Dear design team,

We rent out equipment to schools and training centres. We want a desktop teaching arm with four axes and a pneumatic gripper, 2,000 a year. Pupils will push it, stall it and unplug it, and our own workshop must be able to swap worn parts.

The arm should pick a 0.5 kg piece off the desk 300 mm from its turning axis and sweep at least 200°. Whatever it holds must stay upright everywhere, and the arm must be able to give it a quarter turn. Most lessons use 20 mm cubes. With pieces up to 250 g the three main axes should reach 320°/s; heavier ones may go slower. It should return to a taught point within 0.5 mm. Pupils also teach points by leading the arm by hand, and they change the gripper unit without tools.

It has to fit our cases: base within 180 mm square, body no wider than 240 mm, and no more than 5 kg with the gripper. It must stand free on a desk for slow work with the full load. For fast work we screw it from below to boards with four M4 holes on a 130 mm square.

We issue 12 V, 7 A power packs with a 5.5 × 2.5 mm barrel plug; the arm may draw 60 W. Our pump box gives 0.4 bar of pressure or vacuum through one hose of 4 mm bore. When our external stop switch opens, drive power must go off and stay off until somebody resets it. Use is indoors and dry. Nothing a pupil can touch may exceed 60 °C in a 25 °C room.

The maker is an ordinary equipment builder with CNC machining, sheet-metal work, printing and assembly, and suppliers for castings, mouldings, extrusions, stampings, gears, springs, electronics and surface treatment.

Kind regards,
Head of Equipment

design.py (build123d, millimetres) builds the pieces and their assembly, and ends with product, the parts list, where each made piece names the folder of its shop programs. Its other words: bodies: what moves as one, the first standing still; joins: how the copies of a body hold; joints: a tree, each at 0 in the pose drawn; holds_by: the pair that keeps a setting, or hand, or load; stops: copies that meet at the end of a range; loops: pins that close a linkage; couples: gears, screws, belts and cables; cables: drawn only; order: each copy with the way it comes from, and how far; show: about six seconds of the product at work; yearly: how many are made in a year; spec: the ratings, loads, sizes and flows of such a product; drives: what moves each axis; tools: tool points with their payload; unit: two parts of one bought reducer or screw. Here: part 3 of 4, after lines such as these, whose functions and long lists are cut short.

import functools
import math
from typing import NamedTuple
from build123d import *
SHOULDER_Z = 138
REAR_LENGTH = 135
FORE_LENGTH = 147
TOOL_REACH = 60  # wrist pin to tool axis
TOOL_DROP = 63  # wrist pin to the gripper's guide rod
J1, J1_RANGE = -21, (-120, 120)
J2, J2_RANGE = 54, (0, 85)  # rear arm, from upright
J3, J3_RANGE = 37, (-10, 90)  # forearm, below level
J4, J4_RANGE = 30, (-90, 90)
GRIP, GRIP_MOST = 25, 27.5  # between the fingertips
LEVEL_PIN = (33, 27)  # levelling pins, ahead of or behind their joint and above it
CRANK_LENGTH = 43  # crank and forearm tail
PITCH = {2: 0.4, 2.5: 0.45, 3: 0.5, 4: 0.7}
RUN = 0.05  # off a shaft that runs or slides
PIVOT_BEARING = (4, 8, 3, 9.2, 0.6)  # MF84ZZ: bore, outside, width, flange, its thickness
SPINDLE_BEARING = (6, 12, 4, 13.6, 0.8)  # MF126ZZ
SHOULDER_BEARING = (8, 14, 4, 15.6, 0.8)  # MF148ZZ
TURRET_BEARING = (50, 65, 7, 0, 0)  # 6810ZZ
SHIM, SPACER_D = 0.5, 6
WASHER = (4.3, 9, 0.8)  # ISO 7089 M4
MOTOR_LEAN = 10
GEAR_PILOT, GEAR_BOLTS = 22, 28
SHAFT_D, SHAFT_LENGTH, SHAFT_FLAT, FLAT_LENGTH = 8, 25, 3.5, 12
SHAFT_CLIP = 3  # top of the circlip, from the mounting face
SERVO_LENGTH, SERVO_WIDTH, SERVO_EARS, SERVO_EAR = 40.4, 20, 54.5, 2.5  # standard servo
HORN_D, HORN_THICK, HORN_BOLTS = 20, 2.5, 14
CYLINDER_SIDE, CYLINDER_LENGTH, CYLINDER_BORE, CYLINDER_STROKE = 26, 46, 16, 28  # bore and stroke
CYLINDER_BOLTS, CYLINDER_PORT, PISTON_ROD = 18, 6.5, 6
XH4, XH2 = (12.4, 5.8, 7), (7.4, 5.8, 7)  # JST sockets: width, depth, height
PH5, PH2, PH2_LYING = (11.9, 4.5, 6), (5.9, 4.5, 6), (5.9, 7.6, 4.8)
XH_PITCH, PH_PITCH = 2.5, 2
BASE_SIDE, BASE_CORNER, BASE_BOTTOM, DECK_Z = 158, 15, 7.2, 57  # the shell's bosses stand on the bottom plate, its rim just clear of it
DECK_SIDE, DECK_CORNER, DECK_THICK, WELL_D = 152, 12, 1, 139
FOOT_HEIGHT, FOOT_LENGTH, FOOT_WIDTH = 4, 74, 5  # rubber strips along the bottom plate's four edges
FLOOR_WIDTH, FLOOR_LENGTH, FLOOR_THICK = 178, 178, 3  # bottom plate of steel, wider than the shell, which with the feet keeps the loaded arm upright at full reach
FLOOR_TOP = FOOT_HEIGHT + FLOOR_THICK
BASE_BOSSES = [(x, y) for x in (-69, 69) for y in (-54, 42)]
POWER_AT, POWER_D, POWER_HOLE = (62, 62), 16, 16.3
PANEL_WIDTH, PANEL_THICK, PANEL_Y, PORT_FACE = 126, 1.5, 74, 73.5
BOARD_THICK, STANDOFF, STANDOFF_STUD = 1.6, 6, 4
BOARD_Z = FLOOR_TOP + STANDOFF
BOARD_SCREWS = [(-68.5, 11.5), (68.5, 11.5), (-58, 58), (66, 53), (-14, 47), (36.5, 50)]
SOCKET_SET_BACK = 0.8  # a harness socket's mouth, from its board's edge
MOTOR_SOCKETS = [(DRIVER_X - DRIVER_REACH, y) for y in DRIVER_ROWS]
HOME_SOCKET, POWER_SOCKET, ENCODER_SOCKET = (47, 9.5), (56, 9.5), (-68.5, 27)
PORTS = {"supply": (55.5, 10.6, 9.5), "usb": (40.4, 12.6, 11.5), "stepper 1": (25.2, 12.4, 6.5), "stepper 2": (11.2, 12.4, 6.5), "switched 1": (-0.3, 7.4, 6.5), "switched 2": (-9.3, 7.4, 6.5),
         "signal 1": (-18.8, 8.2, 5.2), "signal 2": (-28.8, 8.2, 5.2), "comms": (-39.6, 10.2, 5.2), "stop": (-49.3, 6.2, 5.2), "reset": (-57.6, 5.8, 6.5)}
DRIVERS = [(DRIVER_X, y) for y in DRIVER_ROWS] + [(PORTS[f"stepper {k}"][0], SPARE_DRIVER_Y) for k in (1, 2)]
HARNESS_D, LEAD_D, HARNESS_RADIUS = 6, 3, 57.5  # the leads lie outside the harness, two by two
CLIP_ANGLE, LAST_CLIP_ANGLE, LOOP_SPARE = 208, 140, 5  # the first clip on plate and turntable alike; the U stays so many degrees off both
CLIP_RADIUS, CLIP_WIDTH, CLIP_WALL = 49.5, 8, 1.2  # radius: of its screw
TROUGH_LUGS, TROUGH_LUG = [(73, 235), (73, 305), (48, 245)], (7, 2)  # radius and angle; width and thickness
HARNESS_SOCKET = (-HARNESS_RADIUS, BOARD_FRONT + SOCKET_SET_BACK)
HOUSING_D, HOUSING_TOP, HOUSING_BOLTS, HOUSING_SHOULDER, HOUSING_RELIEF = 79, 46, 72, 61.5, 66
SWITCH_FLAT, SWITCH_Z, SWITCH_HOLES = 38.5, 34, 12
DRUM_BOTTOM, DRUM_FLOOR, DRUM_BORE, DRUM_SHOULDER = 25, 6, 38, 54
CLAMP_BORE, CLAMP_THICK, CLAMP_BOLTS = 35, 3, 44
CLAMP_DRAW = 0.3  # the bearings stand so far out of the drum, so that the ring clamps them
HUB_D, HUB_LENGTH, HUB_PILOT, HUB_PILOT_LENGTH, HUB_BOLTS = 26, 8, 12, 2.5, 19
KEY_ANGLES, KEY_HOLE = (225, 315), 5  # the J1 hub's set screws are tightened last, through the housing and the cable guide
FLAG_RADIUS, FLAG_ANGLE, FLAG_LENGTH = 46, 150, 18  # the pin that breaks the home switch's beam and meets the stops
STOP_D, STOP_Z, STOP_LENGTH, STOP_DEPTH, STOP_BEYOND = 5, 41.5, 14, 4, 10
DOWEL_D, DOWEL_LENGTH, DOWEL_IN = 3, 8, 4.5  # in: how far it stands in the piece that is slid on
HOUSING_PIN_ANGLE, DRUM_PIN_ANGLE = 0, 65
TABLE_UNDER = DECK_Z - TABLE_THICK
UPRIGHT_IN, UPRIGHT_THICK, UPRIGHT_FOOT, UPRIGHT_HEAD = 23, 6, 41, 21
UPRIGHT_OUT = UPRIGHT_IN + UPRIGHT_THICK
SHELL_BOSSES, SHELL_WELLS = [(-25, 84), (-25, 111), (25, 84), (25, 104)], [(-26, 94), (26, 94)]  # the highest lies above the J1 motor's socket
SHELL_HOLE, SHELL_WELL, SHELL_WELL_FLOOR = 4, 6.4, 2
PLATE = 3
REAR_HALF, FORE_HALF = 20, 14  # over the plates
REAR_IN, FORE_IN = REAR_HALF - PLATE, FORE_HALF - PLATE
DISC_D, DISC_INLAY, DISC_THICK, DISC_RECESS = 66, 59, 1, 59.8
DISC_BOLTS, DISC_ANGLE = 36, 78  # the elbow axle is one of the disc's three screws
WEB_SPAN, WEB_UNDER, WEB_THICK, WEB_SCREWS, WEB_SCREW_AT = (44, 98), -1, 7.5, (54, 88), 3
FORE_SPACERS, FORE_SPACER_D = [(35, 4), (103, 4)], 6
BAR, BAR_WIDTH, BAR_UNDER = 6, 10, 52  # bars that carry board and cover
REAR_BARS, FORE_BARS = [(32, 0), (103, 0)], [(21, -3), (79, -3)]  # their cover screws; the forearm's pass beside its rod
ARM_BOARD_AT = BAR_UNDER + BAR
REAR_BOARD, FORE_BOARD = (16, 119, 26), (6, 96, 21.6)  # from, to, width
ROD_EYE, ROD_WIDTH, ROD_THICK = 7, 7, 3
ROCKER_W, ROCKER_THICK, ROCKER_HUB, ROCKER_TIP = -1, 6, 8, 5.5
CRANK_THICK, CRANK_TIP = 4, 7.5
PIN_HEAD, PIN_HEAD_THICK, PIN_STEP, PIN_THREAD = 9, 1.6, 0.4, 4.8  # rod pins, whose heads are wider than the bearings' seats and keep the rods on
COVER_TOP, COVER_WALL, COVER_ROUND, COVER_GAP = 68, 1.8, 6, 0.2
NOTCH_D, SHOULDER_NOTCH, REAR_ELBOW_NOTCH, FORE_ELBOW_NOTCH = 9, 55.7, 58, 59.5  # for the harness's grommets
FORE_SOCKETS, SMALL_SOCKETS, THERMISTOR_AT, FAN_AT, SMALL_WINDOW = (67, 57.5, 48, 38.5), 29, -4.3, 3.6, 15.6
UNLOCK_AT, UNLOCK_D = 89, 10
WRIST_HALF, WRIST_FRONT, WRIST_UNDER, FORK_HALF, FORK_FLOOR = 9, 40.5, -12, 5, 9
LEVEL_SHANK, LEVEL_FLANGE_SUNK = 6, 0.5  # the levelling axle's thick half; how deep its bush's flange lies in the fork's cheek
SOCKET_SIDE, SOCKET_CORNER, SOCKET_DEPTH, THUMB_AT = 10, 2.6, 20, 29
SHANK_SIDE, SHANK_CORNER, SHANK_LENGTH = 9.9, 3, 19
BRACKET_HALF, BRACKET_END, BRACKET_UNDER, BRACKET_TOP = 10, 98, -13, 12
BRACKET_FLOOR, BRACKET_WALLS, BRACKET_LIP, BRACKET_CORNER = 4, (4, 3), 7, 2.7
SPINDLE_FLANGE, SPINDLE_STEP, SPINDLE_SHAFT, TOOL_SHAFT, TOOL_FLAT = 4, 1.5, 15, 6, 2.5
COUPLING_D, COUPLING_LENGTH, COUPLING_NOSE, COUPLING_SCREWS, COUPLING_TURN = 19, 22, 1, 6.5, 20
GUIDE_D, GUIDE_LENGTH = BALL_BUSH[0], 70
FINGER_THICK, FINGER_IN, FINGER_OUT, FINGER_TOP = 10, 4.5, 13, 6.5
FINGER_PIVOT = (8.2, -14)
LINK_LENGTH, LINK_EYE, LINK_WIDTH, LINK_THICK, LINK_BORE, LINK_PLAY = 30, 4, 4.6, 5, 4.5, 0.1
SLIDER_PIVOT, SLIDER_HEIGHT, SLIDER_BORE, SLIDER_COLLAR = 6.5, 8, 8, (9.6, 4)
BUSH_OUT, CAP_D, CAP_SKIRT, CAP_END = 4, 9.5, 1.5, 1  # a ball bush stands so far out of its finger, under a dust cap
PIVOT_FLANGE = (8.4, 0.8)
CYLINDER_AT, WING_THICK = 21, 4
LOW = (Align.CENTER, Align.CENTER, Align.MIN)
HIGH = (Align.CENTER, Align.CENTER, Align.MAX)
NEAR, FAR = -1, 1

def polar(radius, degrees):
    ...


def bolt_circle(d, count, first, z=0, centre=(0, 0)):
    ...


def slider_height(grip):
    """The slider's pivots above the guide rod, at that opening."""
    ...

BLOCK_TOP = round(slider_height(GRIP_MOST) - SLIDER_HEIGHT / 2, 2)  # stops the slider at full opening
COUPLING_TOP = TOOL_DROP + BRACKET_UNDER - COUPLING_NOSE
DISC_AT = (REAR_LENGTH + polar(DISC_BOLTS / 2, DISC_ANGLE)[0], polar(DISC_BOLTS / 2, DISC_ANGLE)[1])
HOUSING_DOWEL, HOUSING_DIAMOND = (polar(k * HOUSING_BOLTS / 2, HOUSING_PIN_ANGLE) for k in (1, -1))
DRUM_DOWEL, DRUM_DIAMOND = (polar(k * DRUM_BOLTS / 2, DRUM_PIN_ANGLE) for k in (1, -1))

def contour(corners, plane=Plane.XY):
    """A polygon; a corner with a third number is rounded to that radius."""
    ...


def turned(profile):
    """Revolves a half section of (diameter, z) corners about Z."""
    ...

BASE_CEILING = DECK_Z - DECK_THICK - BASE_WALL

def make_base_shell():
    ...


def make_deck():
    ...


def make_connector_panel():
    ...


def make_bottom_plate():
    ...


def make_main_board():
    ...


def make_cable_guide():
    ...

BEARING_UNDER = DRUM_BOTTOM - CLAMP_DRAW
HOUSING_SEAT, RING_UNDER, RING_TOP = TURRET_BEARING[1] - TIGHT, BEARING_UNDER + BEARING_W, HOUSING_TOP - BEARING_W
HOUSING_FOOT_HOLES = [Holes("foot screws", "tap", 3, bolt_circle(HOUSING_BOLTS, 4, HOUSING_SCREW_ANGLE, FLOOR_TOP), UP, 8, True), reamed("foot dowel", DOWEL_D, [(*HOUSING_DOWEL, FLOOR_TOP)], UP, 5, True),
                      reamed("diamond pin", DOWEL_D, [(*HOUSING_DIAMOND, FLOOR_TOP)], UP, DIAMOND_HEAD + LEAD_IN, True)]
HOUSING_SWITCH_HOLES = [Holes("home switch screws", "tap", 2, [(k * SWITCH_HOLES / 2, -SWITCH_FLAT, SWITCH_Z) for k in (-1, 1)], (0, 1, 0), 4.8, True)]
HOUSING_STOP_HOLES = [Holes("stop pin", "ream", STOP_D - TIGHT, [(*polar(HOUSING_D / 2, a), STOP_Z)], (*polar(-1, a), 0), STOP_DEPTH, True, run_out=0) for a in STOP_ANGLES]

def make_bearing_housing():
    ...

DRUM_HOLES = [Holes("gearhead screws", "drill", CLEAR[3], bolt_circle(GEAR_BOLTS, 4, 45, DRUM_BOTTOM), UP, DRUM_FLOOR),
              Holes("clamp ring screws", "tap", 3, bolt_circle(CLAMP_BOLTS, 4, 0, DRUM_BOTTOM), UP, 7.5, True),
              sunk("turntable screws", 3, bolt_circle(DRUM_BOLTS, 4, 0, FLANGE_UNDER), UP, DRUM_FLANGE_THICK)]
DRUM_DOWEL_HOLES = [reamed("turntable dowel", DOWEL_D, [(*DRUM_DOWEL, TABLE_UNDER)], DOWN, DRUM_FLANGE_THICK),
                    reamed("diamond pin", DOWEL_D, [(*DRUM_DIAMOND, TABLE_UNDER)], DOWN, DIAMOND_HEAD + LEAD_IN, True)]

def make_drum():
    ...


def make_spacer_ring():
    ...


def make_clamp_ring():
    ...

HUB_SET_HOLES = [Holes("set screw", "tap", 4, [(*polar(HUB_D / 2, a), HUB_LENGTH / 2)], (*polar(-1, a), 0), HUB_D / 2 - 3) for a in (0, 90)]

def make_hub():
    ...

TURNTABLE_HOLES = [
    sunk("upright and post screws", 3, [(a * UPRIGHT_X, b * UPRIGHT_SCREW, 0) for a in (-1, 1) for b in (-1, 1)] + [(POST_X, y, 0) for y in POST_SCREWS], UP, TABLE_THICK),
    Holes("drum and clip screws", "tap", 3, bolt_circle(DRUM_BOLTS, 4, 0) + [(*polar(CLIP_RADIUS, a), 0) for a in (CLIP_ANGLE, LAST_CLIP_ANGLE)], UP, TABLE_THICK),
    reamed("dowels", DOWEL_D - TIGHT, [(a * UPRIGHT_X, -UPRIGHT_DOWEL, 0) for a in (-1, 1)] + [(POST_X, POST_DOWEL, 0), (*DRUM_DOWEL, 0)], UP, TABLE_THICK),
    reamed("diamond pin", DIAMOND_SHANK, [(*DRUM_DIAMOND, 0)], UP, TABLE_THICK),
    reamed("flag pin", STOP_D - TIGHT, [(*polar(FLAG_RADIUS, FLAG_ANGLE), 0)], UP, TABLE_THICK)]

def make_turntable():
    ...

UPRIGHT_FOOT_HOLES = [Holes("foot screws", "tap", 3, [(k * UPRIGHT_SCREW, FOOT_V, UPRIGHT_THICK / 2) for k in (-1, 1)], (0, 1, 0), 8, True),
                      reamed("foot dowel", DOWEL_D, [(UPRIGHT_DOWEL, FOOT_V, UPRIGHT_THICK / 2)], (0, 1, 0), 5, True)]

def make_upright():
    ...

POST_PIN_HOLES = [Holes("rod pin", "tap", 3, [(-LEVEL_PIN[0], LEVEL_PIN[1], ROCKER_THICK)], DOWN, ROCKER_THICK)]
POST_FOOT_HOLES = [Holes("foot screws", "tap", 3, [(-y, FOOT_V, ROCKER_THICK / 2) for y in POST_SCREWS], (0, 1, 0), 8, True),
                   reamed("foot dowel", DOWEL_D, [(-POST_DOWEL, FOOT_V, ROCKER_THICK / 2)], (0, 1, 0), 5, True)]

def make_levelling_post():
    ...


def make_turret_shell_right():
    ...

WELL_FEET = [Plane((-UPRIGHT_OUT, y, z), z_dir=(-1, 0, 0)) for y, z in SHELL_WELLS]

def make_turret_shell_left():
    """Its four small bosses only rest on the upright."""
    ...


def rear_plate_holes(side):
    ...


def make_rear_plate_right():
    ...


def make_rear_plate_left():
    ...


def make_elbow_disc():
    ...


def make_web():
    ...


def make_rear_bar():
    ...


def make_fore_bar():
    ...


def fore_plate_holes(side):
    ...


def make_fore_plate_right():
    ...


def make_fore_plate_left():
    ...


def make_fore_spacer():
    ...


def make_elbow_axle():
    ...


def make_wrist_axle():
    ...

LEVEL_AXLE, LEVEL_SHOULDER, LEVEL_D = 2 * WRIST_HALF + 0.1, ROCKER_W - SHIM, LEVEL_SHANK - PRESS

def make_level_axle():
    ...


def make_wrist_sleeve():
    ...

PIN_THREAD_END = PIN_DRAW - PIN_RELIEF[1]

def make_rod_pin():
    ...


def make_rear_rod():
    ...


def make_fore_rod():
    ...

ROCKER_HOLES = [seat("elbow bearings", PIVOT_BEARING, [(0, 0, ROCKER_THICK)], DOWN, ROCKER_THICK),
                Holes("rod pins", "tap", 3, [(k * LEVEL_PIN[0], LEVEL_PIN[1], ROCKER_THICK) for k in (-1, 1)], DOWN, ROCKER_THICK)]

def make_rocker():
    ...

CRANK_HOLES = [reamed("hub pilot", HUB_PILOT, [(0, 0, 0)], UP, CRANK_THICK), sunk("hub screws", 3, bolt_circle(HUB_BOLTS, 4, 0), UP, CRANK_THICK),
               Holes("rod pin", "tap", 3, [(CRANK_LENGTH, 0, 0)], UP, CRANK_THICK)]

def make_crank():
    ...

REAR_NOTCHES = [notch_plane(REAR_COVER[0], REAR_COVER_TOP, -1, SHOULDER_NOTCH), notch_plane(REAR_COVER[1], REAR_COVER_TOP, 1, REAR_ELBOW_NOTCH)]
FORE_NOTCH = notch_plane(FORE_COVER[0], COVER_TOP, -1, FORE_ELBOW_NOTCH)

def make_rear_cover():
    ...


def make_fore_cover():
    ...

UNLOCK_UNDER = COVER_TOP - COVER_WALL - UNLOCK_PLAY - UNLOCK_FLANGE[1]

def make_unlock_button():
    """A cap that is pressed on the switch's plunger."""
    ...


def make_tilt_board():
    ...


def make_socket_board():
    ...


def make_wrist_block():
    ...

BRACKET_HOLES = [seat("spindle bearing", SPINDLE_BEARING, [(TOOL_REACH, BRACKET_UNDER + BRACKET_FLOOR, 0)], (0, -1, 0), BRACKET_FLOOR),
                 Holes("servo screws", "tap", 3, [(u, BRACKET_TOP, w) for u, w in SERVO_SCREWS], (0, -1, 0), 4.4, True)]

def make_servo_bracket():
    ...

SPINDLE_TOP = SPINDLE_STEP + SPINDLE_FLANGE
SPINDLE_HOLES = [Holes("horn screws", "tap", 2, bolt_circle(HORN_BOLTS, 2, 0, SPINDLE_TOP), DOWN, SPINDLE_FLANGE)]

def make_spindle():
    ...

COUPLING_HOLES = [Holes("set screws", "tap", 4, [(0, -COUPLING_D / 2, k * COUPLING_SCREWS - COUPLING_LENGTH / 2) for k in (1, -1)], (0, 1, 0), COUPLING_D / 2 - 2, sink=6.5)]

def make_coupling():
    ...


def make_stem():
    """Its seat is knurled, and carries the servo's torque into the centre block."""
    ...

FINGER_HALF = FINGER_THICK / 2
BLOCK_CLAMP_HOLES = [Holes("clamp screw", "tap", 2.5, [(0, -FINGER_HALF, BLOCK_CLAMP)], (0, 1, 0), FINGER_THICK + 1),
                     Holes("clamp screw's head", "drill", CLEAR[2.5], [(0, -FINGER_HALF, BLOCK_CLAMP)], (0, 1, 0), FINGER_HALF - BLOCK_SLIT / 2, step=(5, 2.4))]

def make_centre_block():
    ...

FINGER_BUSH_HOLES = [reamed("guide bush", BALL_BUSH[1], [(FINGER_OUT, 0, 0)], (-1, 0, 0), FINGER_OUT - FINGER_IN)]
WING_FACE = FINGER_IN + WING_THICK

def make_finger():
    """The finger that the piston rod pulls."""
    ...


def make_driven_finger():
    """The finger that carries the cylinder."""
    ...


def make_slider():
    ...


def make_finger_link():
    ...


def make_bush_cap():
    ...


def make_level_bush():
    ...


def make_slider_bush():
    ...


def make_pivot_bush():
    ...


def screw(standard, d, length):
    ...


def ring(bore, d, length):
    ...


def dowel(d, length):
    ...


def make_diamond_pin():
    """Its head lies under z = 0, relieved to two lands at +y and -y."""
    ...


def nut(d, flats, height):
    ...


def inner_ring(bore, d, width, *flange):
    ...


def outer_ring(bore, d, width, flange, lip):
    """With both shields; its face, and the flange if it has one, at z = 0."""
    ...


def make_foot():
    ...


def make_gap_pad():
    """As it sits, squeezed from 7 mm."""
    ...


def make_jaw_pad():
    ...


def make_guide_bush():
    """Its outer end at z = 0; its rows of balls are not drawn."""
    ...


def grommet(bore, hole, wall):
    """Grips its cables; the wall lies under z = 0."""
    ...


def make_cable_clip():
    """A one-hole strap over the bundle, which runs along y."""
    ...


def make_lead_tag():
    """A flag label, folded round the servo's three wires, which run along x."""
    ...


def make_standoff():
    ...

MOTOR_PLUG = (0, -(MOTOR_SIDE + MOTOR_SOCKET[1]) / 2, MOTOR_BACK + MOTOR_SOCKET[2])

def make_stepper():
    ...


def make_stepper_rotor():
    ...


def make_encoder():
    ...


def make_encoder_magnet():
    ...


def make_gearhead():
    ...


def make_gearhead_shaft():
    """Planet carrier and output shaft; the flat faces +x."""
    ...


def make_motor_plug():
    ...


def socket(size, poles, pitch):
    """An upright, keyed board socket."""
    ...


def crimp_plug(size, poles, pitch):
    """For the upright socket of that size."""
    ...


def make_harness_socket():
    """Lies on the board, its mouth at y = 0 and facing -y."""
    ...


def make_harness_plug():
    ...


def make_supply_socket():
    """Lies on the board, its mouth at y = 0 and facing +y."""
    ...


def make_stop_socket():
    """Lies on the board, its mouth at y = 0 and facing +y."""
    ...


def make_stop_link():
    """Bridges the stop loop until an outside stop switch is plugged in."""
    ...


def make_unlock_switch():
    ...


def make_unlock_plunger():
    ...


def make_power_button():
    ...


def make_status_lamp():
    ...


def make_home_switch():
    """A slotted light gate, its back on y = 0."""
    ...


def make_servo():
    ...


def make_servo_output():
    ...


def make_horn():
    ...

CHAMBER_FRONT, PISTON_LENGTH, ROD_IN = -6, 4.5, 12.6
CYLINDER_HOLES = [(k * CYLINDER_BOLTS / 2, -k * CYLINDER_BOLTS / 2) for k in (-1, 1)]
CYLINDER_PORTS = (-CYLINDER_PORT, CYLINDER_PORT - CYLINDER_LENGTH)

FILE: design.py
def make_cylinder():
    back = CHAMBER_FRONT - PISTON_LENGTH - CYLINDER_STROKE
    with BuildPart() as body:
        with BuildSketch() as section:
            Rectangle(CYLINDER_SIDE, CYLINDER_SIDE)
            chamfer(section.vertices(), 1.8)
            with GridLocations(CYLINDER_SIDE, 0, 2, 1):
                RectangleRounded(1.8, 5.5, 0.6, mode=Mode.SUBTRACT)
        extrude(amount=-CYLINDER_LENGTH)
        room = [(0, 0), (PISTON_ROD + 0.06, 0), (PISTON_ROD + 0.06, -4), (12, -4), (12, CHAMBER_FRONT), (CYLINDER_BORE, CHAMBER_FRONT), (CYLINDER_BORE, back), (12, back), (12, back - 4), (0, back - 4)]
        revolve(contour([(d / 2, z) for d, z in room], Plane.XZ), Axis.Z, mode=Mode.SUBTRACT)
        with Locations((0, 0, -CYLINDER_LENGTH)):  # rear cap and its circlip
            Cylinder(9, 2.4, align=LOW, mode=Mode.SUBTRACT)
            with Locations((0, 0, 1.4)):
                Cylinder(7.4, 1, align=LOW)
            with Locations(*CYLINDER_HOLES):
                Cylinder(2.7, 3.5, align=LOW, mode=Mode.SUBTRACT)
        with Locations(*CYLINDER_HOLES):
            Cylinder(1.5, 8, align=HIGH, mode=Mode.SUBTRACT)
            Cylinder(1.25, CYLINDER_LENGTH, align=HIGH, mode=Mode.SUBTRACT)
        with Locations(*[Plane((0, -CYLINDER_SIDE / 2, z), z_dir=(0, -1, 0)) for z in CYLINDER_PORTS]):
            Cylinder(2.5, 4.5, align=HIGH, mode=Mode.SUBTRACT)
            Cylinder(1, 8, align=HIGH, mode=Mode.SUBTRACT)
    return body.part


def make_piston():
    """Its rod's end at z = 0."""
    rod_length = ROD_IN - CHAMBER_FRONT + CYLINDER_STROKE
    with BuildPart() as piston:
        turned([(0, -rod_length - PISTON_LENGTH), (CYLINDER_BORE - 0.06, -rod_length - PISTON_LENGTH), (CYLINDER_BORE - 0.06, -rod_length), (PISTON_ROD, -rod_length), (PISTON_ROD, -0.3), (PISTON_ROD - 0.6, 0), (3, 0), (3, -7), (0, -7)])
    return piston.part


BARB_TOP = 11


def make_barb():
    with BuildPart() as barb:
        turned([(2, -3.5), (5, -3.5), (5, 0), (4, 2.5), (4, 7), (4.8, 7), (3.6, BARB_TOP), (2, BARB_TOP)])
        with BuildSketch():
            RegularPolygon(3.5, 6, major_radius=False)
            Circle(1, mode=Mode.SUBTRACT)
        extrude(amount=2.5)
    return barb.part


def make_tube_connector():
    with BuildPart() as connector:
        turned([(2.5, -10), (3.6, -10), (4.8, -6), (4, -6), (4, -1), (6, -1), (6, 1), (4, 1), (4, 6), (4.8, 6), (3.6, 10), (2.5, 10)])
    return connector.part


THUMB_LENGTH = 8


def make_thumb_screw():
    with BuildPart() as thumb:
        turned([(0, -THUMB_LENGTH), (3.1, -THUMB_LENGTH), (4, 0.45 - THUMB_LENGTH), (4, 0), (9, 0), (9, 3), (6, 4.5), (0, 4.5)])
        extrude(contour([(-4.4, 2), (4.4, 2), (7, 10.5, 3), (-7, 10.5, 3)], Plane.XZ), 1.2, both=True)
    return thumb.part


def facing(frame, point, way):
    """A place at that point of the frame, its z along that way."""
    return frame * Plane(point, z_dir=way).location


def seats(frame, holes, under=0):
    """The places of screws in the mouths of these holes, under so thick a piece."""
    return [facing(frame, p, -Vector(holes.along)) * Pos(0, 0, under) for p in holes.at]


def layer(frame, point, w, side=FAR):
    return facing(frame, (*point, w), (0, 0, side))


WORLD, FLIP, O = Location(), Rot(180, 0, 0), (0, 0)
FLOOR, MAIN_BOARD = Pos(0, 0, FOOT_HEIGHT), Pos(0, 0, BOARD_Z)
TURRET = Rot(0, 0, J1)
TABLE = TURRET * Pos(0, 0, TABLE_UNDER)
SHOULDER = TURRET * Plane((0, 0, SHOULDER_Z), x_dir=(0, -1, 0), z_dir=(-1, 0, 0)).location  # x ahead, y up, z to the far side
REAR = SHOULDER * Rot(0, 0, 90 - J2)
CRANK = SHOULDER * Rot(0, 0, 180 - J3)
ELBOW = SHOULDER * Pos(polar(REAR_LENGTH, 90 - J2))
FORE = ELBOW * Rot(0, 0, -J3)
WRIST = ELBOW * Pos(polar(FORE_LENGTH, -J3))
UPEND = Rot(-90, 0, 0)  # z across the link, or up
REAR_TOP, FORE_TOP = REAR * UPEND, FORE * UPEND
TOOL = WRIST * Pos(TOOL_REACH, -TOOL_DROP) * UPEND * Rot(0, 0, 90 + J4)
REAR_PIN = (-LEVEL_PIN[0], LEVEL_PIN[1])
ROCKER_FAR = ROCKER_W + ROCKER_THICK

REAR_PLATES = {NEAR: REAR * Pos(0, 0, -REAR_HALF), FAR: REAR * Pos(0, 0, REAR_IN)}
FORE_PLATES = {NEAR: FORE * Pos(0, 0, -FORE_HALF), FAR: FORE * Pos(0, 0, FORE_IN)}
UPRIGHTS = {NEAR: SHOULDER * Pos(0, 0, -UPRIGHT_OUT), FAR: SHOULDER * Pos(0, 0, UPRIGHT_IN)}
POST = SHOULDER * Pos(0, 0, ROCKER_W)
DOWELLED = [(WORLD, HOUSING_FOOT_HOLES[1]), (TURRET, DRUM_DOWEL_HOLES[0]), *[(place, UPRIGHT_FOOT_HOLES[1]) for place in UPRIGHTS.values()], (POST, POST_FOOT_HOLES[1])]
DIAMOND_PINS = [Pos(*HOUSING_DIAMOND, FLOOR_TOP) * Rot(0, 0, HOUSING_PIN_ANGLE) * FLIP, TABLE * Pos(DRUM_DIAMOND) * Rot(0, 0, DRUM_PIN_ANGLE)]
CRANK_PLATE = CRANK * Pos(0, 0, -FORE_IN - CRANK_THICK)
DRIVE_ROD = SHOULDER * Pos(*polar(CRANK_LENGTH, 180 - J3), SHIM - FORE_IN) * Rot(0, 0, 90 - J2)
REAR_ROD = SHOULDER * Pos(*REAR_PIN, ROCKER_FAR + SHIM) * Rot(0, 0, 90 - J2)
FORE_ROD = ELBOW * Pos(*LEVEL_PIN, ROCKER_W - SHIM - ROD_THICK) * Rot(0, 0, -J3)
ROD_PINS = [layer(CRANK, (CRANK_LENGTH, 0), -FORE_IN), layer(FORE, (-CRANK_LENGTH, 0), -FORE_IN), layer(SHOULDER, REAR_PIN, ROCKER_FAR), layer(ELBOW, REAR_PIN, ROCKER_FAR), layer(ELBOW, LEVEL_PIN, ROCKER_W, NEAR)]
LEVEL_BUSH = layer(WRIST, LEVEL_PIN, LEVEL_FLANGE_SUNK - WRIST_HALF, NEAR)
AXLE_SCREWS = [*[layer(frame, O, side * half, side) for frame, half in ((ELBOW, REAR_HALF), (WRIST, FORE_HALF + WASHER[2])) for side in (NEAR, FAR)],
               LEVEL_BUSH * Pos(0, 0, WASHER[2]), layer(WRIST, LEVEL_PIN, LEVEL_AXLE / 2)]
PIVOTS = [layer(FORE, O, -FORE_HALF, NEAR), layer(FORE, O, FORE_HALF), layer(ELBOW, O, ROCKER_W, NEAR), layer(ELBOW, O, ROCKER_FAR), layer(WRIST, O, -WRIST_HALF, NEAR), layer(WRIST, O, WRIST_HALF),
          *[layer(frame, (s, 0), ROD_THICK) for frame, length in ((DRIVE_ROD, REAR_LENGTH), (REAR_ROD, REAR_LENGTH), (FORE_ROD, FORE_LENGTH)) for s in (0, length)]]

# J1, J2 and J3 in turn: motors, hubs, and shafts with their flats under the hubs' first set screws
MOTORS = [TURRET * Pos(0, 0, DRUM_BOTTOM + DRUM_FLOOR) * Rot(0, 180, 0), SHOULDER * Pos(0, 0, UPRIGHT_OUT) * Rot(0, 0, MOTOR_LEAN) * Rot(0, 180, 0), UPRIGHTS[NEAR] * Rot(0, 0, MOTOR_LEAN)]
HUBS = [Pos(0, 0, FLOOR_TOP) * Rot(0, 0, KEY_ANGLES[0]), REAR_PLATES[FAR] * Rot(0, 0, 225) * FLIP, CRANK * Pos(0, 0, -FORE_IN) * Rot(0, 0, 45)]
SHAFTS = [HUBS[0] * Pos(0, 0, DRUM_BOTTOM + DRUM_FLOOR - FLOOR_TOP) * FLIP, HUBS[1] * Pos(0, 0, REAR_IN - UPRIGHT_OUT), HUBS[2] * Pos(0, 0, FORE_IN - UPRIGHT_OUT)]

TILT_BOARD, SOCKET_BOARD = REAR_TOP * Pos(0, 0, ARM_BOARD_AT), FORE_TOP * Pos(0, 0, ARM_BOARD_AT)
ON_BOARD = Pos(0, 0, BOARD_THICK)
LEAD_SOCKETS = [MAIN_BOARD * ON_BOARD * Pos(p) * Rot(0, 0, 90) for p in (*MOTOR_SOCKETS, POWER_SOCKET)] + [SOCKET_BOARD * ON_BOARD * Pos(s, 0) * Rot(0, 0, 90) for s in FORE_SOCKETS]
SENSOR_SOCKETS = [MAIN_BOARD * ON_BOARD * Pos(p) * Rot(0, 0, 90) for p in (ENCODER_SOCKET, HOME_SOCKET)]  # of another series, which takes no motor's or button's plug
HARNESS_SOCKETS = [MAIN_BOARD * ON_BOARD * Pos(HARNESS_SOCKET), TILT_BOARD * Pos(REAR_BOARD[0] + SOCKET_SET_BACK, 0) * FLIP * Rot(0, 0, -90), TILT_BOARD * Pos(REAR_BOARD[1] - SOCKET_SET_BACK, 0) * FLIP * Rot(0, 0, 90),
                   SOCKET_BOARD * Pos(FORE_BOARD[0] + SOCKET_SET_BACK, 0) * FLIP * Rot(0, 0, -90)]
POWER, HOME, UNLOCK = Pos(*POWER_AT, DECK_Z), Pos(0, -SWITCH_FLAT, SWITCH_Z), SOCKET_BOARD * ON_BOARD * Pos(UNLOCK_AT, 0)

STOP_PORT = MAIN_BOARD * ON_BOARD * Pos(PORTS["stop"][0], PORT_FACE)
NOTCHES = [REAR_TOP * wall.location for wall in REAR_NOTCHES] + [FORE_TOP * FORE_NOTCH.location]
CLIPS = [Rot(0, 0, CLIP_ANGLE) * Pos(CLIP_RADIUS, 0, FLOOR_TOP), *[TABLE * Rot(0, 0, a) * Pos(CLIP_RADIUS, 0, 0) * FLIP for a in (CLIP_ANGLE, LAST_CLIP_ANGLE)]]
TAG_AT, TAG_LEAN = (FORE_SOCKETS[0] + 0.6, 75), 77  # on the servo's lead, just above its plug
TAG = FORE * Pos(TAG_AT) * Rot(0, 0, TAG_LEAN) * UPEND
TUBE_END = facing(WORLD, (-104, 100, 3), (0.28, 0.96, 0))  # where the pump box is coupled

SERVO = WRIST * Pos(TOOL_REACH, BRACKET_TOP + SERVO_EAR) * UPEND * Rot(0, 180, 0)
SPINDLE = TOOL * Pos(0, 0, TOOL_DROP + BRACKET_UNDER + BRACKET_FLOOR) * Rot(0, 0, COUPLING_TURN)
COUPLING = TOOL * Pos(0, 0, COUPLING_TOP) * Rot(0, 0, COUPLING_TURN)
SLIDER = TOOL * Pos(0, 0, slider_height(GRIP))
FINGERS = {1: TOOL * Pos(GRIP / 2, 0, 0), -1: TOOL * Rot(0, 0, 180) * Pos(GRIP / 2, 0, 0)}
LINK_ENDS = {k: ((k * (GRIP / 2 + FINGER_PIVOT[0]), -FINGER_HALF, FINGER_PIVOT[1]), (k * SLIDER_PIVOT, -FINGER_HALF, slider_height(GRIP))) for k in (1, -1)}
LINK_PIVOTS = [facing(TOOL, p, (0, -1, 0)) * Pos(0, 0, LINK_THICK + 2 * LINK_PLAY) for k in (1, -1) for p in LINK_ENDS[k]]
BUSH_ENDS = [seats(place, FINGER_BUSH_HOLES[0], BUSH_OUT)[0] for place in FINGERS.values()]
CYLINDER = FINGERS[1] * Plane((WING_FACE, CYLINDER_AT, 0), x_dir=(0, 1, 0), z_dir=(-1, 0, 0)).location
ROD_SEAT = facing(FINGERS[-1], (FINGER_IN, -CYLINDER_AT, 0), (1, 0, 0))
BARB = facing(CYLINDER, (0, -CYLINDER_SIDE / 2, CYLINDER_PORTS[1]), (0, -1, 0))

if __name__ == "__main__":
    hub, upright, stepper, rotor, gearhead, shaft = make_hub(), make_upright(), make_stepper(), make_stepper_rotor(), make_gearhead(), make_gearhead_shaft()
    pivot_outer, pivot_inner, turret_outer, turret_inner = outer_ring(*PIVOT_BEARING), inner_ring(*PIVOT_BEARING), outer_ring(*TURRET_BEARING), inner_ring(*TURRET_BEARING)
    foot, cover_grommet, standoff, short_dowel, stop_pin = make_foot(), grommet(HARNESS_D, NOTCH_D + 0.2, COVER_WALL), make_standoff(), dowel(DOWEL_D, DOWEL_LENGTH), dowel(STOP_D, STOP_LENGTH)
    disc, rear_bar, fore_bar, fore_spacer, rear_rod, rod_pin = make_elbow_disc(), make_rear_bar(), make_fore_bar(), make_fore_spacer(), make_rear_rod(), make_rod_pin()
    spacers = {length: ring(PIVOT_BEARING[0] + RUN, SPACER_D, length) for length in (SHIM, 2, 3, 6, 10)}
    motor_plug, lead_socket, lead_plug, harness_socket, harness_plug = make_motor_plug(), socket(XH4, 4, XH_PITCH), crimp_plug(XH4, 4, XH_PITCH), make_harness_socket(), make_harness_plug()
    sensor_socket, sensor_plug, diamond_pin = socket(PH5, 5, PH_PITCH), crimp_plug(PH5, 5, PH_PITCH), make_diamond_pin()
    finger_link, guide_bush, bush_cap, jaw_pad, pivot_bush = make_finger_link(), make_guide_bush(), make_bush_cap(), make_jaw_pad(), make_pivot_bush()
    gap_pad, cable_clip, washer = make_gap_pad(), make_cable_clip(), ring(*WASHER)
    sunk_screw, axle_screw = screw("ISO10642", 3, 10), screw("low head", 2, 3)
    assembly = Compound(children=[
        WORLD * make_base_shell(),  # Base shell-1
        Pos(0, 0, DECK_Z - DECK_THICK) * make_deck(),  # Deck-1
        Pos(0, PANEL_Y + PANEL_THICK, FLOOR_TOP) * Rot(90, 0, 0) * make_connector_panel(),  # Connector panel-1
        FLOOR * make_bottom_plate(),  # Bottom plate-1
        *[FLOOR * Rot(0, 0, 90 * k) * Pos((span - FOOT_WIDTH) / 2, 0) * foot for k, span in enumerate(2 * (FLOOR_WIDTH, FLOOR_LENGTH))],  # Foot
        *[Pos(*p, FOOT_HEIGHT) * FLIP * screw("TAPPING", 2.9, 9.5) for p in BASE_BOSSES],  # Base screw
        WORLD * make_cable_guide(),  # Cable guide-1
        *[Pos(*polar(*lug), FLOOR_TOP + TROUGH_LUG[1]) * screw("ISO7380", 3, 5) for lug in TROUGH_LUGS],  # Guide screw
        *[place * cable_clip for place in CLIPS],  # Cable clip
        *[place * Pos(0, 0, CLIP_WALL) * screw("ISO7380", 3, 5) for place in CLIPS],  # Clip screw
        *[Pos(*p, FLOOR_TOP) * gap_pad for p in DRIVERS],  # Gap pad
        MAIN_BOARD * make_main_board(),  # Main board-1
        *[Pos(*p, FLOOR_TOP) * standoff for p in BOARD_SCREWS],  # Standoff
        *[MAIN_BOARD * ON_BOARD * Pos(p) * screw("ISO7380", 3, 5) for p in BOARD_SCREWS],  # Board screw
        POWER * make_power_button(),  # Power button-1
        POWER * make_status_lamp(),  # Status lamp-1
        Pos(*POWER_AT, BASE_CEILING) * FLIP * nut(POWER_D, 19, 2.5),  # Button nut-1
        WORLD * make_bearing_housing(),  # Bearing housing-1
        *[place * sunk_screw for place in seats(WORLD, HOUSING_FOOT_HOLES[0], FLOOR_THICK)],  # Housing screw
        *[Pos(0, 0, z) * turret_outer for z in (RING_UNDER, HOUSING_TOP)],  # Turret bearing outer
        *[Pos(0, 0, z) * turret_inner for z in (RING_UNDER, HOUSING_TOP)],  # Turret bearing inner
        HOME * make_home_switch(),  # Home switch-1
        *[place * screw("ISO4762", 2, 6) for place in seats(WORLD, HOUSING_SWITCH_HOLES[0], 2)],  # Switch screw
        *[seats(WORLD, holes, -STOP_DEPTH)[0] * stop_pin for holes in HOUSING_STOP_HOLES],  # Stop pin
        TURRET * make_drum(),  # Drum-1
        TURRET * make_spacer_ring(),  # Spacer ring-1
        TURRET * Pos(0, 0, BEARING_UNDER - CLAMP_THICK) * make_clamp_ring(),  # Clamp ring-1
        *[place * screw("ISO7380", 3, 8) for place in seats(TURRET, DRUM_HOLES[1], CLAMP_DRAW + CLAMP_THICK)],  # Clamp screw
        TABLE * make_turntable(),  # Turntable-1
        *[place * sunk_screw for place in seats(TABLE, TURNTABLE_HOLES[0]) + seats(TURRET, DRUM_HOLES[2])],  # Table screw
        *[seats(frame, holes, -DOWEL_IN)[0] * short_dowel for frame, holes in DOWELLED],  # Dowel
        *[place * diamond_pin for place in DIAMOND_PINS],  # Diamond pin
        TURRET * Pos(*polar(FLAG_RADIUS, FLAG_ANGLE), DECK_Z - FLAG_LENGTH) * dowel(STOP_D, FLAG_LENGTH),  # Flag pin-1
        *[place * upright for place in UPRIGHTS.values()],  # Upright
        POST * make_levelling_post(),  # Levelling post-1
        TURRET * make_turret_shell_right(),  # Turret shell right-1
        TURRET * make_turret_shell_left(),  # Turret shell left-1
        *[facing(TURRET, (UPRIGHT_IN, y, z), (-1, 0, 0)) * screw("TAPPING", 2.9, 13) for y, z in SHELL_BOSSES],  # Shell screw
        *[TURRET * foot.offset(SHELL_WELL_FLOOR).location * screw("ISO7380", 3, 8) for foot in WELL_FEET],  # Well screw
        *[place * stepper for place in MOTORS],  # Stepper
        *[place * rotor for place in MOTORS],  # Stepper rotor
        MOTORS[0] * make_encoder(),  # Encoder-1
        MOTORS[0] * make_encoder_magnet(),  # Encoder magnet-1
        *[place * gearhead for place in MOTORS],  # Gearhead
        *[place * shaft for place in SHAFTS],  # Gearhead shaft
        *[place * Pos(p) * screw("ISO7380", 3, 12) for place in MOTORS for p in bolt_circle(GEAR_BOLTS, 4, 45, UPRIGHT_THICK)],  # Gearhead screw
        *[place * Pos(MOTOR_PLUG) * motor_plug for place in MOTORS],  # Motor plug
        *[place * hub for place in HUBS],  # Hub
        *[HUBS[0] * Pos(p) * FLIP * screw("ISO7380", 3, 10) for p in bolt_circle(HUB_BOLTS, 4, 45, -FLOOR_THICK)],  # Base hub screw
        *[place * Pos(p) * FLIP * sunk_screw for place, under in zip(HUBS[1:], (PLATE, CRANK_THICK)) for p in bolt_circle(HUB_BOLTS, 4, 45, -under)],  # Hub screw
        *[seats(place, holes, tip + 8 - HUB_D / 2)[0] * screw("ISO4026", 4, 8) for place in HUBS for holes, tip in zip(HUB_SET_HOLES, (SHAFT_FLAT, SHAFT_D / 2))],  # Hub set screw
        REAR_PLATES[NEAR] * make_rear_plate_right(),  # Rear plate right-1
        REAR_PLATES[FAR] * make_rear_plate_left(),  # Rear plate left-1
        layer(REAR, O, -REAR_HALF, NEAR) * outer_ring(*SHOULDER_BEARING),  # Shoulder bearing outer-1
        layer(REAR, O, -REAR_HALF, NEAR) * inner_ring(*SHOULDER_BEARING),  # Shoulder bearing inner-1
        layer(CRANK, O, SHOULDER_BEARING[2] - REAR_HALF) * ring(SHAFT_D + RUN, 10, 2.5),  # Shoulder spacer-1
        SHAFTS[2] * Pos(0, 0, SHAFT_CLIP) * ring(SHAFT_D + RUN, 10, UPRIGHT_OUT - REAR_HALF - SHAFT_CLIP),  # Shaft spacer-1
        *[REAR * Pos(*DISC_AT, w) * Rot(0, 0, DISC_ANGLE + 180) * disc for w in (-REAR_HALF, REAR_HALF - DISC_THICK)],  # Elbow disc
        *[place * axle_screw for side in (NEAR, FAR) for place in seats(REAR_PLATES[side], rear_plate_holes(side)[-2], DISC_THICK)],  # Disc screw
        REAR_TOP * Pos(0, 0, WEB_UNDER) * make_web(),  # Web-1
        *[REAR_TOP * Pos(s, 0, BAR_UNDER) * rear_bar for s, _ in REAR_BARS],  # Rear bar
        *[place * screw("ISO10642", 2.5, 8) for side in (NEAR, FAR) for place in seats(REAR_PLATES[side], rear_plate_holes(side)[-1])],  # Rear plate screw
        CRANK_PLATE * make_crank(),  # Crank-1
        FORE_PLATES[NEAR] * make_fore_plate_right(),  # Fore plate right-1
        FORE_PLATES[FAR] * make_fore_plate_left(),  # Fore plate left-1
        *[FORE * Pos(p) * fore_spacer for p in FORE_SPACERS],  # Fore spacer
        *[place * screw("ISO7380", 2.5, 8) for side in (NEAR, FAR) for place in seats(FORE_PLATES[side], fore_plate_holes(side)[-2])],  # Spacer screw
        *[FORE_TOP * Pos(s, 0, BAR_UNDER) * fore_bar for s, _ in FORE_BARS],  # Fore bar
        *[place * screw("ISO10642", 2.5, 8) for side in (NEAR, FAR) for place in seats(FORE_PLATES[side], fore_plate_holes(side)[-1])],  # Fore plate screw
        ELBOW * Pos(0, 0, ROCKER_W) * make_rocker(),  # Rocker-1
        *[place * rear_rod for place in (DRIVE_ROD, REAR_ROD)],  # Rear rod
        FORE_ROD * make_fore_rod(),  # Fore rod-1
        *[place * rod_pin for place in ROD_PINS],  # Rod pin
        layer(FORE, (-CRANK_LENGTH, 0), -FORE_HALF, NEAR) * nut(3, 5.5, 1.5),  # Tail nut-1
        *[place * pivot_outer for place in PIVOTS],  # Pivot outer
        *[place * pivot_inner for place in PIVOTS],  # Pivot inner
        *[place * spacers[SHIM] for place in ROD_PINS],  # Shim
        *[layer(WRIST, O, side * WRIST_HALF, side) * spacers[2] for side in (NEAR, FAR)],  # Wrist spacer
        *[layer(ELBOW, O, side * FORE_HALF, side) * spacers[3] for side in (NEAR, FAR)],  # Elbow spacer
        layer(ELBOW, O, ROCKER_FAR) * spacers[6],  # Middle spacer-1
        WRIST * make_wrist_sleeve(),  # Wrist sleeve-1
        *[layer(WRIST, O, side * FORE_HALF, side) * washer for side in (NEAR, FAR)],  # Wrist washer
        layer(ELBOW, O, -FORE_IN) * spacers[10],  # Long spacer-1
        ELBOW * make_elbow_axle(),  # Elbow axle-1
        WRIST * make_wrist_axle(),  # Wrist axle-1
        WRIST * Pos(LEVEL_PIN) * make_level_axle(),  # Level axle-1
        LEVEL_BUSH * make_level_bush(),  # Level bush-1
        *[place * axle_screw for place in AXLE_SCREWS],  # Axle screw
        TILT_BOARD * make_tilt_board(),  # Tilt board-1
        SOCKET_BOARD * make_socket_board(),  # Socket board-1
        REAR_TOP * make_rear_cover(),  # Rear cover-1
        FORE_TOP * make_fore_cover(),  # Fore cover-1
        *[frame * Pos(*p, BAR_UNDER) * FLIP * screw("TAPPING", 2.2, 13) for frame, bars in ((REAR_TOP, REAR_BARS), (FORE_TOP, FORE_BARS)) for p in bars],  # Cover screw
        *[place * cover_grommet for place in NOTCHES],  # Cover grommet
        UNLOCK * make_unlock_switch(),  # Unlock switch-1
        UNLOCK * make_unlock_plunger(),  # Unlock plunger-1
        FORE_TOP * Pos(UNLOCK_AT, 0, UNLOCK_UNDER) * make_unlock_button(),  # Unlock button-1
        MAIN_BOARD * ON_BOARD * Pos(PORTS["supply"][0], PORT_FACE) * make_supply_socket(),  # Supply socket-1
        *[place * lead_socket for place in LEAD_SOCKETS],  # Lead socket
        *[place * lead_plug for place in LEAD_SOCKETS[:5]],  # Lead plug
        *[place * sensor_socket for place in SENSOR_SOCKETS],  # Sensor socket
        *[place * sensor_plug for place in SENSOR_SOCKETS],  # Sensor plug
        TAG * make_lead_tag(),  # Lead tag-1
        SOCKET_BOARD * ON_BOARD * Pos(SMALL_SOCKETS, THERMISTOR_AT) * Rot(0, 0, 90) * socket(PH2, 2, PH_PITCH),  # Small socket-1
        SOCKET_BOARD * ON_BOARD * Pos(SMALL_SOCKETS, FAN_AT) * Rot(0, 0, 90) * socket(XH2, 2, XH_PITCH),  # Fan socket-1
        STOP_PORT * make_stop_socket(),  # Stop socket-1
        STOP_PORT * make_stop_link(),  # Stop link-1
        *[place * harness_socket for place in HARNESS_SOCKETS],  # Harness socket
        *[place * harness_plug for place in HARNESS_SOCKETS],  # Harness plug
        WRIST * make_wrist_block(),  # Wrist block-1
        WRIST * Pos(THUMB_AT, -SHANK_SIDE / 2 - THUMB_LENGTH) * UPEND * FLIP * Rot(0, 0, -35) * make_thumb_screw(),  # Thumb screw-1
        WRIST * make_servo_bracket(),  # Servo bracket-1
        SERVO * make_servo(),  # Servo-1
        SERVO * make_servo_output(),  # Servo output-1
        *[place * screw("ISO7380", 3, 6) for place in seats(WRIST, BRACKET_HOLES[1], SERVO_EAR)],  # Servo screw
        SPINDLE * outer_ring(*SPINDLE_BEARING),  # Spindle bearing outer-1
        SPINDLE * inner_ring(*SPINDLE_BEARING),  # Spindle bearing inner-1
        SPINDLE * make_spindle(),  # Spindle-1
        SPINDLE * Pos(0, 0, SPINDLE_TOP) * make_horn(),  # Horn-1
        *[place * screw("ISO4762", 2, 6) for place in seats(SPINDLE, SPINDLE_HOLES[0], HORN_THICK)],  # Horn screw
        COUPLING * make_coupling(),  # Coupling-1
        *[place * screw("ISO4026", 4, 6) for place in seats(COUPLING, COUPLING_HOLES[0], TOOL_FLAT + 6 - COUPLING_D / 2)],  # Coupling screw
        TOOL * Pos(0, 0, BLOCK_TOP) * Rot(0, 0, COUPLING_TURN) * make_stem(),  # Stem-1
        TOOL * make_centre_block(),  # Centre block-1
        seats(TOOL, BLOCK_CLAMP_HOLES[1], -BLOCK_CLAMP_HOLES[1].step[1])[0] * screw("ISO4762", 2.5, 6),  # Block screw-1
        facing(TOOL, (-GUIDE_LENGTH / 2, 0, 0), (1, 0, 0)) * dowel(GUIDE_D, GUIDE_LENGTH),  # Guide rod-1
        FINGERS[1] * make_driven_finger(),  # Driven finger-1
        FINGERS[-1] * make_finger(),  # Finger-1
        *[place * guide_bush for place in BUSH_ENDS],  # Guide bush
        *[place * bush_cap for place in BUSH_ENDS],  # Bush cap
        *[place * jaw_pad for place in FINGERS.values()],  # Jaw pad
        SLIDER * make_slider(),  # Slider-1
        SLIDER * Pos(0, 0, SLIDER_HEIGHT / 2) * make_slider_bush(),  # Slider bush-1
        *[TOOL * Plane(low, x_dir=Vector(high) - Vector(low), z_dir=(0, -1, 0)).offset(LINK_PLAY).location * finger_link for low, high in LINK_ENDS.values()],  # Finger link
        *[place * pivot_bush for place in LINK_PIVOTS],  # Pivot bush
        *[place * Pos(0, 0, PIVOT_FLANGE[1]) * screw("ISO4762", 3, 12) for place in LINK_PIVOTS],  # Link screw
        CYLINDER * make_cylinder(),  # Cylinder-1
        ROD_SEAT * make_piston(),  # Piston-1
        *[CYLINDER * Pos(*p, WING_THICK) * screw("ISO4762", 3, 10) for p in CYLINDER_HOLES],  # Cylinder screw
        ROD_SEAT * Pos(0, 0, WING_THICK) * screw("ISO4762", 3, 10),  # Piston screw-1
        BARB * make_barb(),  # Barb-1
        TUBE_END * make_tube_connector(),  # Tube connector-1
    ])


# ================================================================ the product
def at(frame, *point):
    return [round(v, 3) for v in (frame * Pos(*point or (0, 0, 0))).position]


def way(frame, *direction):
    return [round(v, 6) for v in ((frame * Pos(*direction)).position - frame.position).normalized()]


def n(name, *numbers):
    """Copies of a piece, by their numbers; a range stands for all in it."""
    return [f"{name}-{k}" for item in numbers for k in (item if isinstance(item, range) else [item])]


def thread(male, d, start, end, pitch=None):
    return {"male": male, "d": d, "pitch": pitch or PITCH[d], "from": list(start), "to": list(end)}


def tapped(groups):
    return [thread(False, h.d, p, Vector(p) + Vector(h.along) * h.depth) for h in groups if h.kind == "tap" for p in h.at]


def made(name, material, finish, **more):
    return {name: {"folder": name.lower().replace(" ", "_"), "material": material, "finish": finish, **more}}


def bought(names, what, finish=None, material=None, grams=None, **more):
    entry = {"bought": what, "finish": finish, "material": material, "grams": grams, **more}
    return {name: {k: v for k, v in entry.items() if v is not None} for name in names.split(", ")}


def bearing(name, what, grams):
    return bought(f"{name} outer", what, "steel", "bearing steel", round(0.65 * grams, 2)) | bought(f"{name} inner", what, "steel", "bearing steel", round(0.35 * grams, 2))


def pivot(*numbers):
    return n("Pivot outer", *numbers) + n("Pivot inner", *numbers)


def put(copies, direction=None, travel=40, **more):
    return {"put": [copies] if isinstance(copies, str) else copies, **({"from": direction, "travel": travel} if direction else {}), **more}


def group(name, *steps):
    return {"group": name, "steps": list(steps)}


def hinge(name, on, moves, frame, point=O, axis=None, **more):
    return {"name": name, "type": "hinge", "on": on, "moves": moves, "at": at(frame, *point), "axis": axis or TO_NEAR, **more}


def slide(name, on, moves, direction, **more):
    return {"name": name, "type": "slide", "on": on, "moves": moves, "at": at(TOOL), "axis": direction, **more}


def cable(d, finish, first_way, last_way, *stretches):
    """Runs smoothly through the stretches (body, frame, points), leaving and arriving in the ways given."""
    bodies, points = zip(*[(body, Vector(at(frame, *p))) for body, frame, *path in stretches for p in path])
    line = Edge.make_spline(list(points), tangents=[first_way, last_way], scale=False)
    ways = [line.tangent_at(p) for p in points]
    return {"d": d, "finish": finish, "through": [[body, list(p), [round(v, 4) for v in w]] for body, p, w in zip(bodies, points, ways)]}


def about_axis(body, *places):
    """A stretch on base or turret, from radius, angle and height."""
    return body, TURRET if body == "turret" else WORLD, *[(*polar(radius, angle), z) for radius, angle, z in places]


ALU, STAINLESS, BLACK, WHITE = "aluminium 6061-T6", "stainless steel 303", "#26262b anodised aluminium", "#f4f4f6 plastic"
GEARED = "geared stepper motor NEMA 17, 42 x 47, 1.5 A, with planetary gearbox 36 mm 10:1, 4 N m at the output"
SERVO_NAME = "hobby servo standard 55 g, metal gears, 1 N m, 6 V"
CYLINDER_NAME = "compact air cylinder 16 x 28, no magnet, low friction, long rod with inside thread M3"
KEY_NAME = "tact switch 6 x 6 x 7, operating force 3.5 N, soft stroke 0.5 mm, surface mount"
ENCODER_NAME = "magnetic encoder kit for NEMA 17, 1024 pulses a turn, 3.3 V 15 mA, adhesive base, with lead"
BUTTON_NAME = "panel push button 16 mm, momentary, with lit ring 12 V"
TO_FAR, TO_NEAR, BELOW, ABOVE = way(SHOULDER, 0, 0, 1), way(SHOULDER, 0, 0, -1), [0, 0, -1], [0, 0, 1]
RIGHT, LEFT, FRONT = way(TOOL, 1, 0, 0), way(TOOL, -1, 0, 0), way(TOOL, 0, -1, 0)
R = range

PIECES = {
    **made("Base shell", "ABS", WHITE), **made("Deck", "ABS", "#46484d plastic"), **made("Connector panel", "ABS", "#46484d plastic"), **made("Bottom plate", "mild steel S235", "zinc steel"),
    **made("Main board", "FR4", "green plastic"), **made("Tilt board", "FR4", "green plastic"), **made("Socket board", "FR4", "green plastic"),
    **made("Bearing housing", ALU, "aluminium"), **made("Drum", ALU, "aluminium"), **made("Spacer ring", ALU, "aluminium"), **made("Clamp ring", ALU, "aluminium"), **made("Hub", "free-cutting steel 11SMnPb30", "blackened steel"),
    **made("Turntable", ALU, BLACK), **made("Upright", ALU, BLACK), **made("Levelling post", ALU, BLACK, threads=tapped(POST_PIN_HOLES + POST_FOOT_HOLES)),
    **made("Turret shell right", "ABS", WHITE), **made("Turret shell left", "ABS", WHITE), **made("Rear cover", "ABS", WHITE), **made("Fore cover", "ABS", WHITE), **made("Unlock button", "ABS", WHITE),
    **made("Rear plate right", ALU, BLACK), **made("Rear plate left", ALU, BLACK), **made("Elbow disc", ALU, BLACK), **made("Web", ALU, BLACK), **made("Rear bar", ALU, BLACK),
    **made("Fore plate right", ALU, BLACK, threads=tapped(fore_plate_holes(NEAR))), **made("Fore plate left", ALU, BLACK), **made("Fore spacer", ALU, BLACK), **made("Fore bar", ALU, BLACK),
    **made("Crank", ALU, BLACK, threads=tapped(CRANK_HOLES)), **made("Rocker", ALU, BLACK, threads=tapped(ROCKER_HOLES)), **made("Rear rod", ALU, BLACK), **made("Fore rod", ALU, BLACK),
    **made("Rod pin", "alloy steel 42CrMo4", "blackened steel", threads=[thread(True, 3, (0, 0, PIN_THREAD_END), (0, 0, -PIN_THREAD))]),
    **made("Elbow axle", STAINLESS, "stainless steel"), **made("Wrist axle", STAINLESS, "stainless steel"), **made("Level axle", STAINLESS, "stainless steel"),
    **made("Wrist block", ALU, BLACK), **made("Servo bracket", ALU, BLACK), **made("Spindle", ALU, BLACK), **made("Coupling", ALU, BLACK), **made("Stem", STAINLESS, "stainless steel"),
    **made("Centre block", ALU, "aluminium"), **made("Driven finger", ALU, BLACK), **made("Finger", ALU, BLACK), **made("Slider", ALU, BLACK), **made("Finger link", ALU, BLACK),
    **made("Bush cap", "brass C360", "nickel"), **made("Slider bush", "brass C360", "nickel"), **made("Pivot bush", "brass C360", "nickel"),
    **made("Level bush", "free-cutting steel 11SMnPb30", "blackened steel"), **made("Wrist sleeve", STAINLESS, "stainless steel"), **made("Cable guide", "ABS", WHITE),
    **bought("Guide bush", "linear ball bush LM4UU, 4 x 8 x 12", "steel", "bearing steel", 2), **bought("Guide rod", "linear shaft 4 h6 x 70, hardened to 60 HRC and ground", "ground steel", "bearing steel", 6.9),
    **bought("Jaw pad", "self-adhesive rubber grip tape 10 x 0.8, friction 0.8", "black rubber", "rubber", 0.15),
    **bought("Encoder", ENCODER_NAME, "black plastic", "PC", 10), **bought("Encoder magnet", ENCODER_NAME, "nickel", "steel", 0.5),
    **bought("Stepper", GEARED, "#1d1d20 paint", "steel", 270), **bought("Stepper rotor", GEARED, "steel", "steel", 95), **bought("Gearhead shaft", GEARED, "steel", "steel", 45),
    **bought("Gearhead", GEARED, "blackened steel", "steel", 130, threads=[thread(False, 3, p, (*p[:2], -8)) for p in bolt_circle(GEAR_BOLTS, 4, 45)]),
    **bought("Servo", SERVO_NAME, "black plastic", "PA6-GF30", 53), **bought("Servo output", SERVO_NAME, "brass", "brass", 2), **bought("Horn", "round servo horn 20 mm, 25 teeth", "black plastic", "acetal", 1.3),
    **bought("Cylinder", CYLINDER_NAME, "aluminium", "aluminium", 62, threads=[thread(False, 3, (*p, 0), (*p, -8)) for p in CYLINDER_HOLES] + [thread(False, 5, (0, -CYLINDER_SIDE / 2, z), (0, 4.5 - CYLINDER_SIDE / 2, z), 0.8) for z in CYLINDER_PORTS]),
    **bought("Piston", CYLINDER_NAME, "stainless steel", "stainless steel", 12, threads=[thread(False, 3, (0, 0, 0), (0, 0, -7))]),
    **bought("Barb", "hose barb fitting M5, hose 4 mm, short, plated brass", "nickel", "brass", 1.6, threads=[thread(True, 5, (0, 0, 0), (0, 0, -3.5), 0.8)]),
    **bearing("Turret bearing", "deep groove ball bearing 6810ZZ, 50 x 65 x 7", 52), **bearing("Shoulder bearing", "flanged ball bearing MF148ZZ, 8 x 14 x 4", 2.3),
    **bearing("Spindle bearing", "flanged ball bearing MF126ZZ, 6 x 12 x 4", 1.9), **bearing("Pivot", "flanged ball bearing MF84ZZ, 4 x 8 x 3", 0.7),
    **bought("Shim", "shim washer 4 x 6 x 0.5", "steel", "stainless steel"), **bought("Shoulder spacer", "bearing spacer 8 x 10 x 2.5", "steel", "stainless steel"),
    **bought("Shaft spacer", "bearing spacer 8 x 10 x 6", "steel", "stainless steel"),
    **{k: v for name, length in (("Wrist", 2), ("Elbow", 3), ("Middle", 6), ("Long", 10)) for k, v in bought(f"{name} spacer", f"bearing spacer 4 x 6 x {length}", "steel", "stainless steel").items()},
    **bought("Power button", BUTTON_NAME, "stainless steel", "stainless steel", 9, threads=[thread(True, POWER_D, (0, 0, 0), (0, 0, -12), 1)]), **bought("Status lamp", BUTTON_NAME, "#5560e0 plastic", "PC", 0.1),
    **bought("Button nut", "panel nut M16 x 1", "nickel", "brass", 2, threads=[thread(False, POWER_D, (0, 0, 0), (0, 0, 2.5), 1)]),
    **bought("Home switch", "slotted optical limit switch 3.3 V, gap 8, with lead", "black plastic", "PC", 2),
    **bought("Unlock switch", KEY_NAME, "black plastic", "PA6", 0.25), **bought("Unlock plunger", KEY_NAME, "black plastic", "PA6", 0.05),
    **bought("Lead socket", "board socket JST XH, 4 poles, 3 A", "white plastic", "PA6", 0.5), **bought("Lead plug", "crimp plug JST XH, 4 poles, 3 A", "white plastic", "PA6", 0.4),
    **bought("Sensor socket", "board socket JST PH, 5 poles, 2 A", "white plastic", "PA6", 0.4), **bought("Sensor plug", "crimp plug JST PH, 5 poles, 2 A", "white plastic", "PA6", 0.3),
    **bought("Fan socket", "board socket JST XH, 2 poles, 3 A", "white plastic", "PA6", 0.3), **bought("Lead tag", "flag label for cables, 6 x 33", "black plastic", "PP", 0.1),
    **bought("Stop socket", "board socket JST PH, 2 poles, side entry", "white plastic", "PA6", 0.2), **bought("Stop link", "bridging plug JST PH, 2 poles", "white plastic", "PA6", 0.2),
    **bought("Small socket", "board socket JST PH, 2 poles, 2 A", "white plastic", "PA6", 0.2), **bought("Motor plug", "crimp plug JST PH, 4 poles, 2 A", "white plastic", "PA6", 0.4),
    **bought("Harness socket", "board socket JST GH, 14 poles, side entry", "white plastic", "PA6", 0.5), **bought("Harness plug", "crimp plug JST GH, 14 poles", "white plastic", "PA6", 0.4),
    **bought("Foot", "self-adhesive rubber strip foot 74 x 5 x 4, 70 Shore A", "white rubber", "rubber", 1.8), **bought("Gap pad", "thermal gap pad 12 x 12 x 7, 5 W/m K", "grey rubber", "silicone", 3),
    **bought("Cover grommet", "split rubber grommet, bore 6, for a 9 mm hole in 1.8 mm wall", "black rubber", "rubber", 0.3),
    **bought("Cable clip", "one-hole nylon strap for a flat bundle 12 x 6", "white plastic", "PA6", 0.4),
    **bought("Supply socket", "DC power socket 5.5 x 2.5, 12 V 8 A, for boards", "black plastic", "PA6", 2), **bought("Tube connector", "straight hose connector 4 mm", "white plastic", "PP", 0.4),
    **bought("Standoff", "hexagon standoff M3 x 6, male-female, brass", "brass", "brass", 1.2, threads=[thread(True, 3, (0, 0, 0), (0, 0, -STANDOFF_STUD)), thread(False, 3, (0, 0, STANDOFF), (0, 0, STANDOFF - 4.5))]),
    **bought("Diamond pin", "diamond locating pin, head 2.97 x 3, press shank 2 s6 x 3, hardened", "ground steel", "bearing steel", 0.2),
    **bought("Dowel", "ISO2338 3x8"), **bought("Stop pin", "ISO2338 5x14"), **bought("Flag pin", "ISO2338 5x18"), **bought("Wrist washer", "ISO7089 M4", "blackened steel"),
    **bought("Housing screw, Table screw, Hub screw", "ISO10642 M3x10", "blackened steel"), **bought("Rear plate screw, Fore plate screw", "ISO10642 M2.5x8", "blackened steel"),
    **bought("Gearhead screw", "ISO7380 M3x12", "blackened steel"), **bought("Servo screw", "ISO7380 M3x6", "blackened steel"),
    **bought("Base hub screw", "ISO7380 M3x10"), **bought("Clamp screw, Well screw", "ISO7380 M3x8"), **bought("Board screw, Guide screw, Clip screw", "ISO7380 M3x5"),
    **bought("Spacer screw", "ISO7380 M2.5x8", "stainless steel"), **bought("Switch screw, Horn screw", "ISO4762 M2x6", "stainless steel"), **bought("Block screw", "ISO4762 M2.5x6", "blackened steel"),
    **bought("Link screw", "ISO4762 M3x12", "blackened steel"), **bought("Cylinder screw, Piston screw", "ISO4762 M3x10", "blackened steel"), **bought("Tail nut", "ISO4035 M3"),
    **bought("Hub set screw", "ISO4026 M4x8", "blackened steel"), **bought("Coupling screw", "ISO4026 M4x6", "blackened steel"),
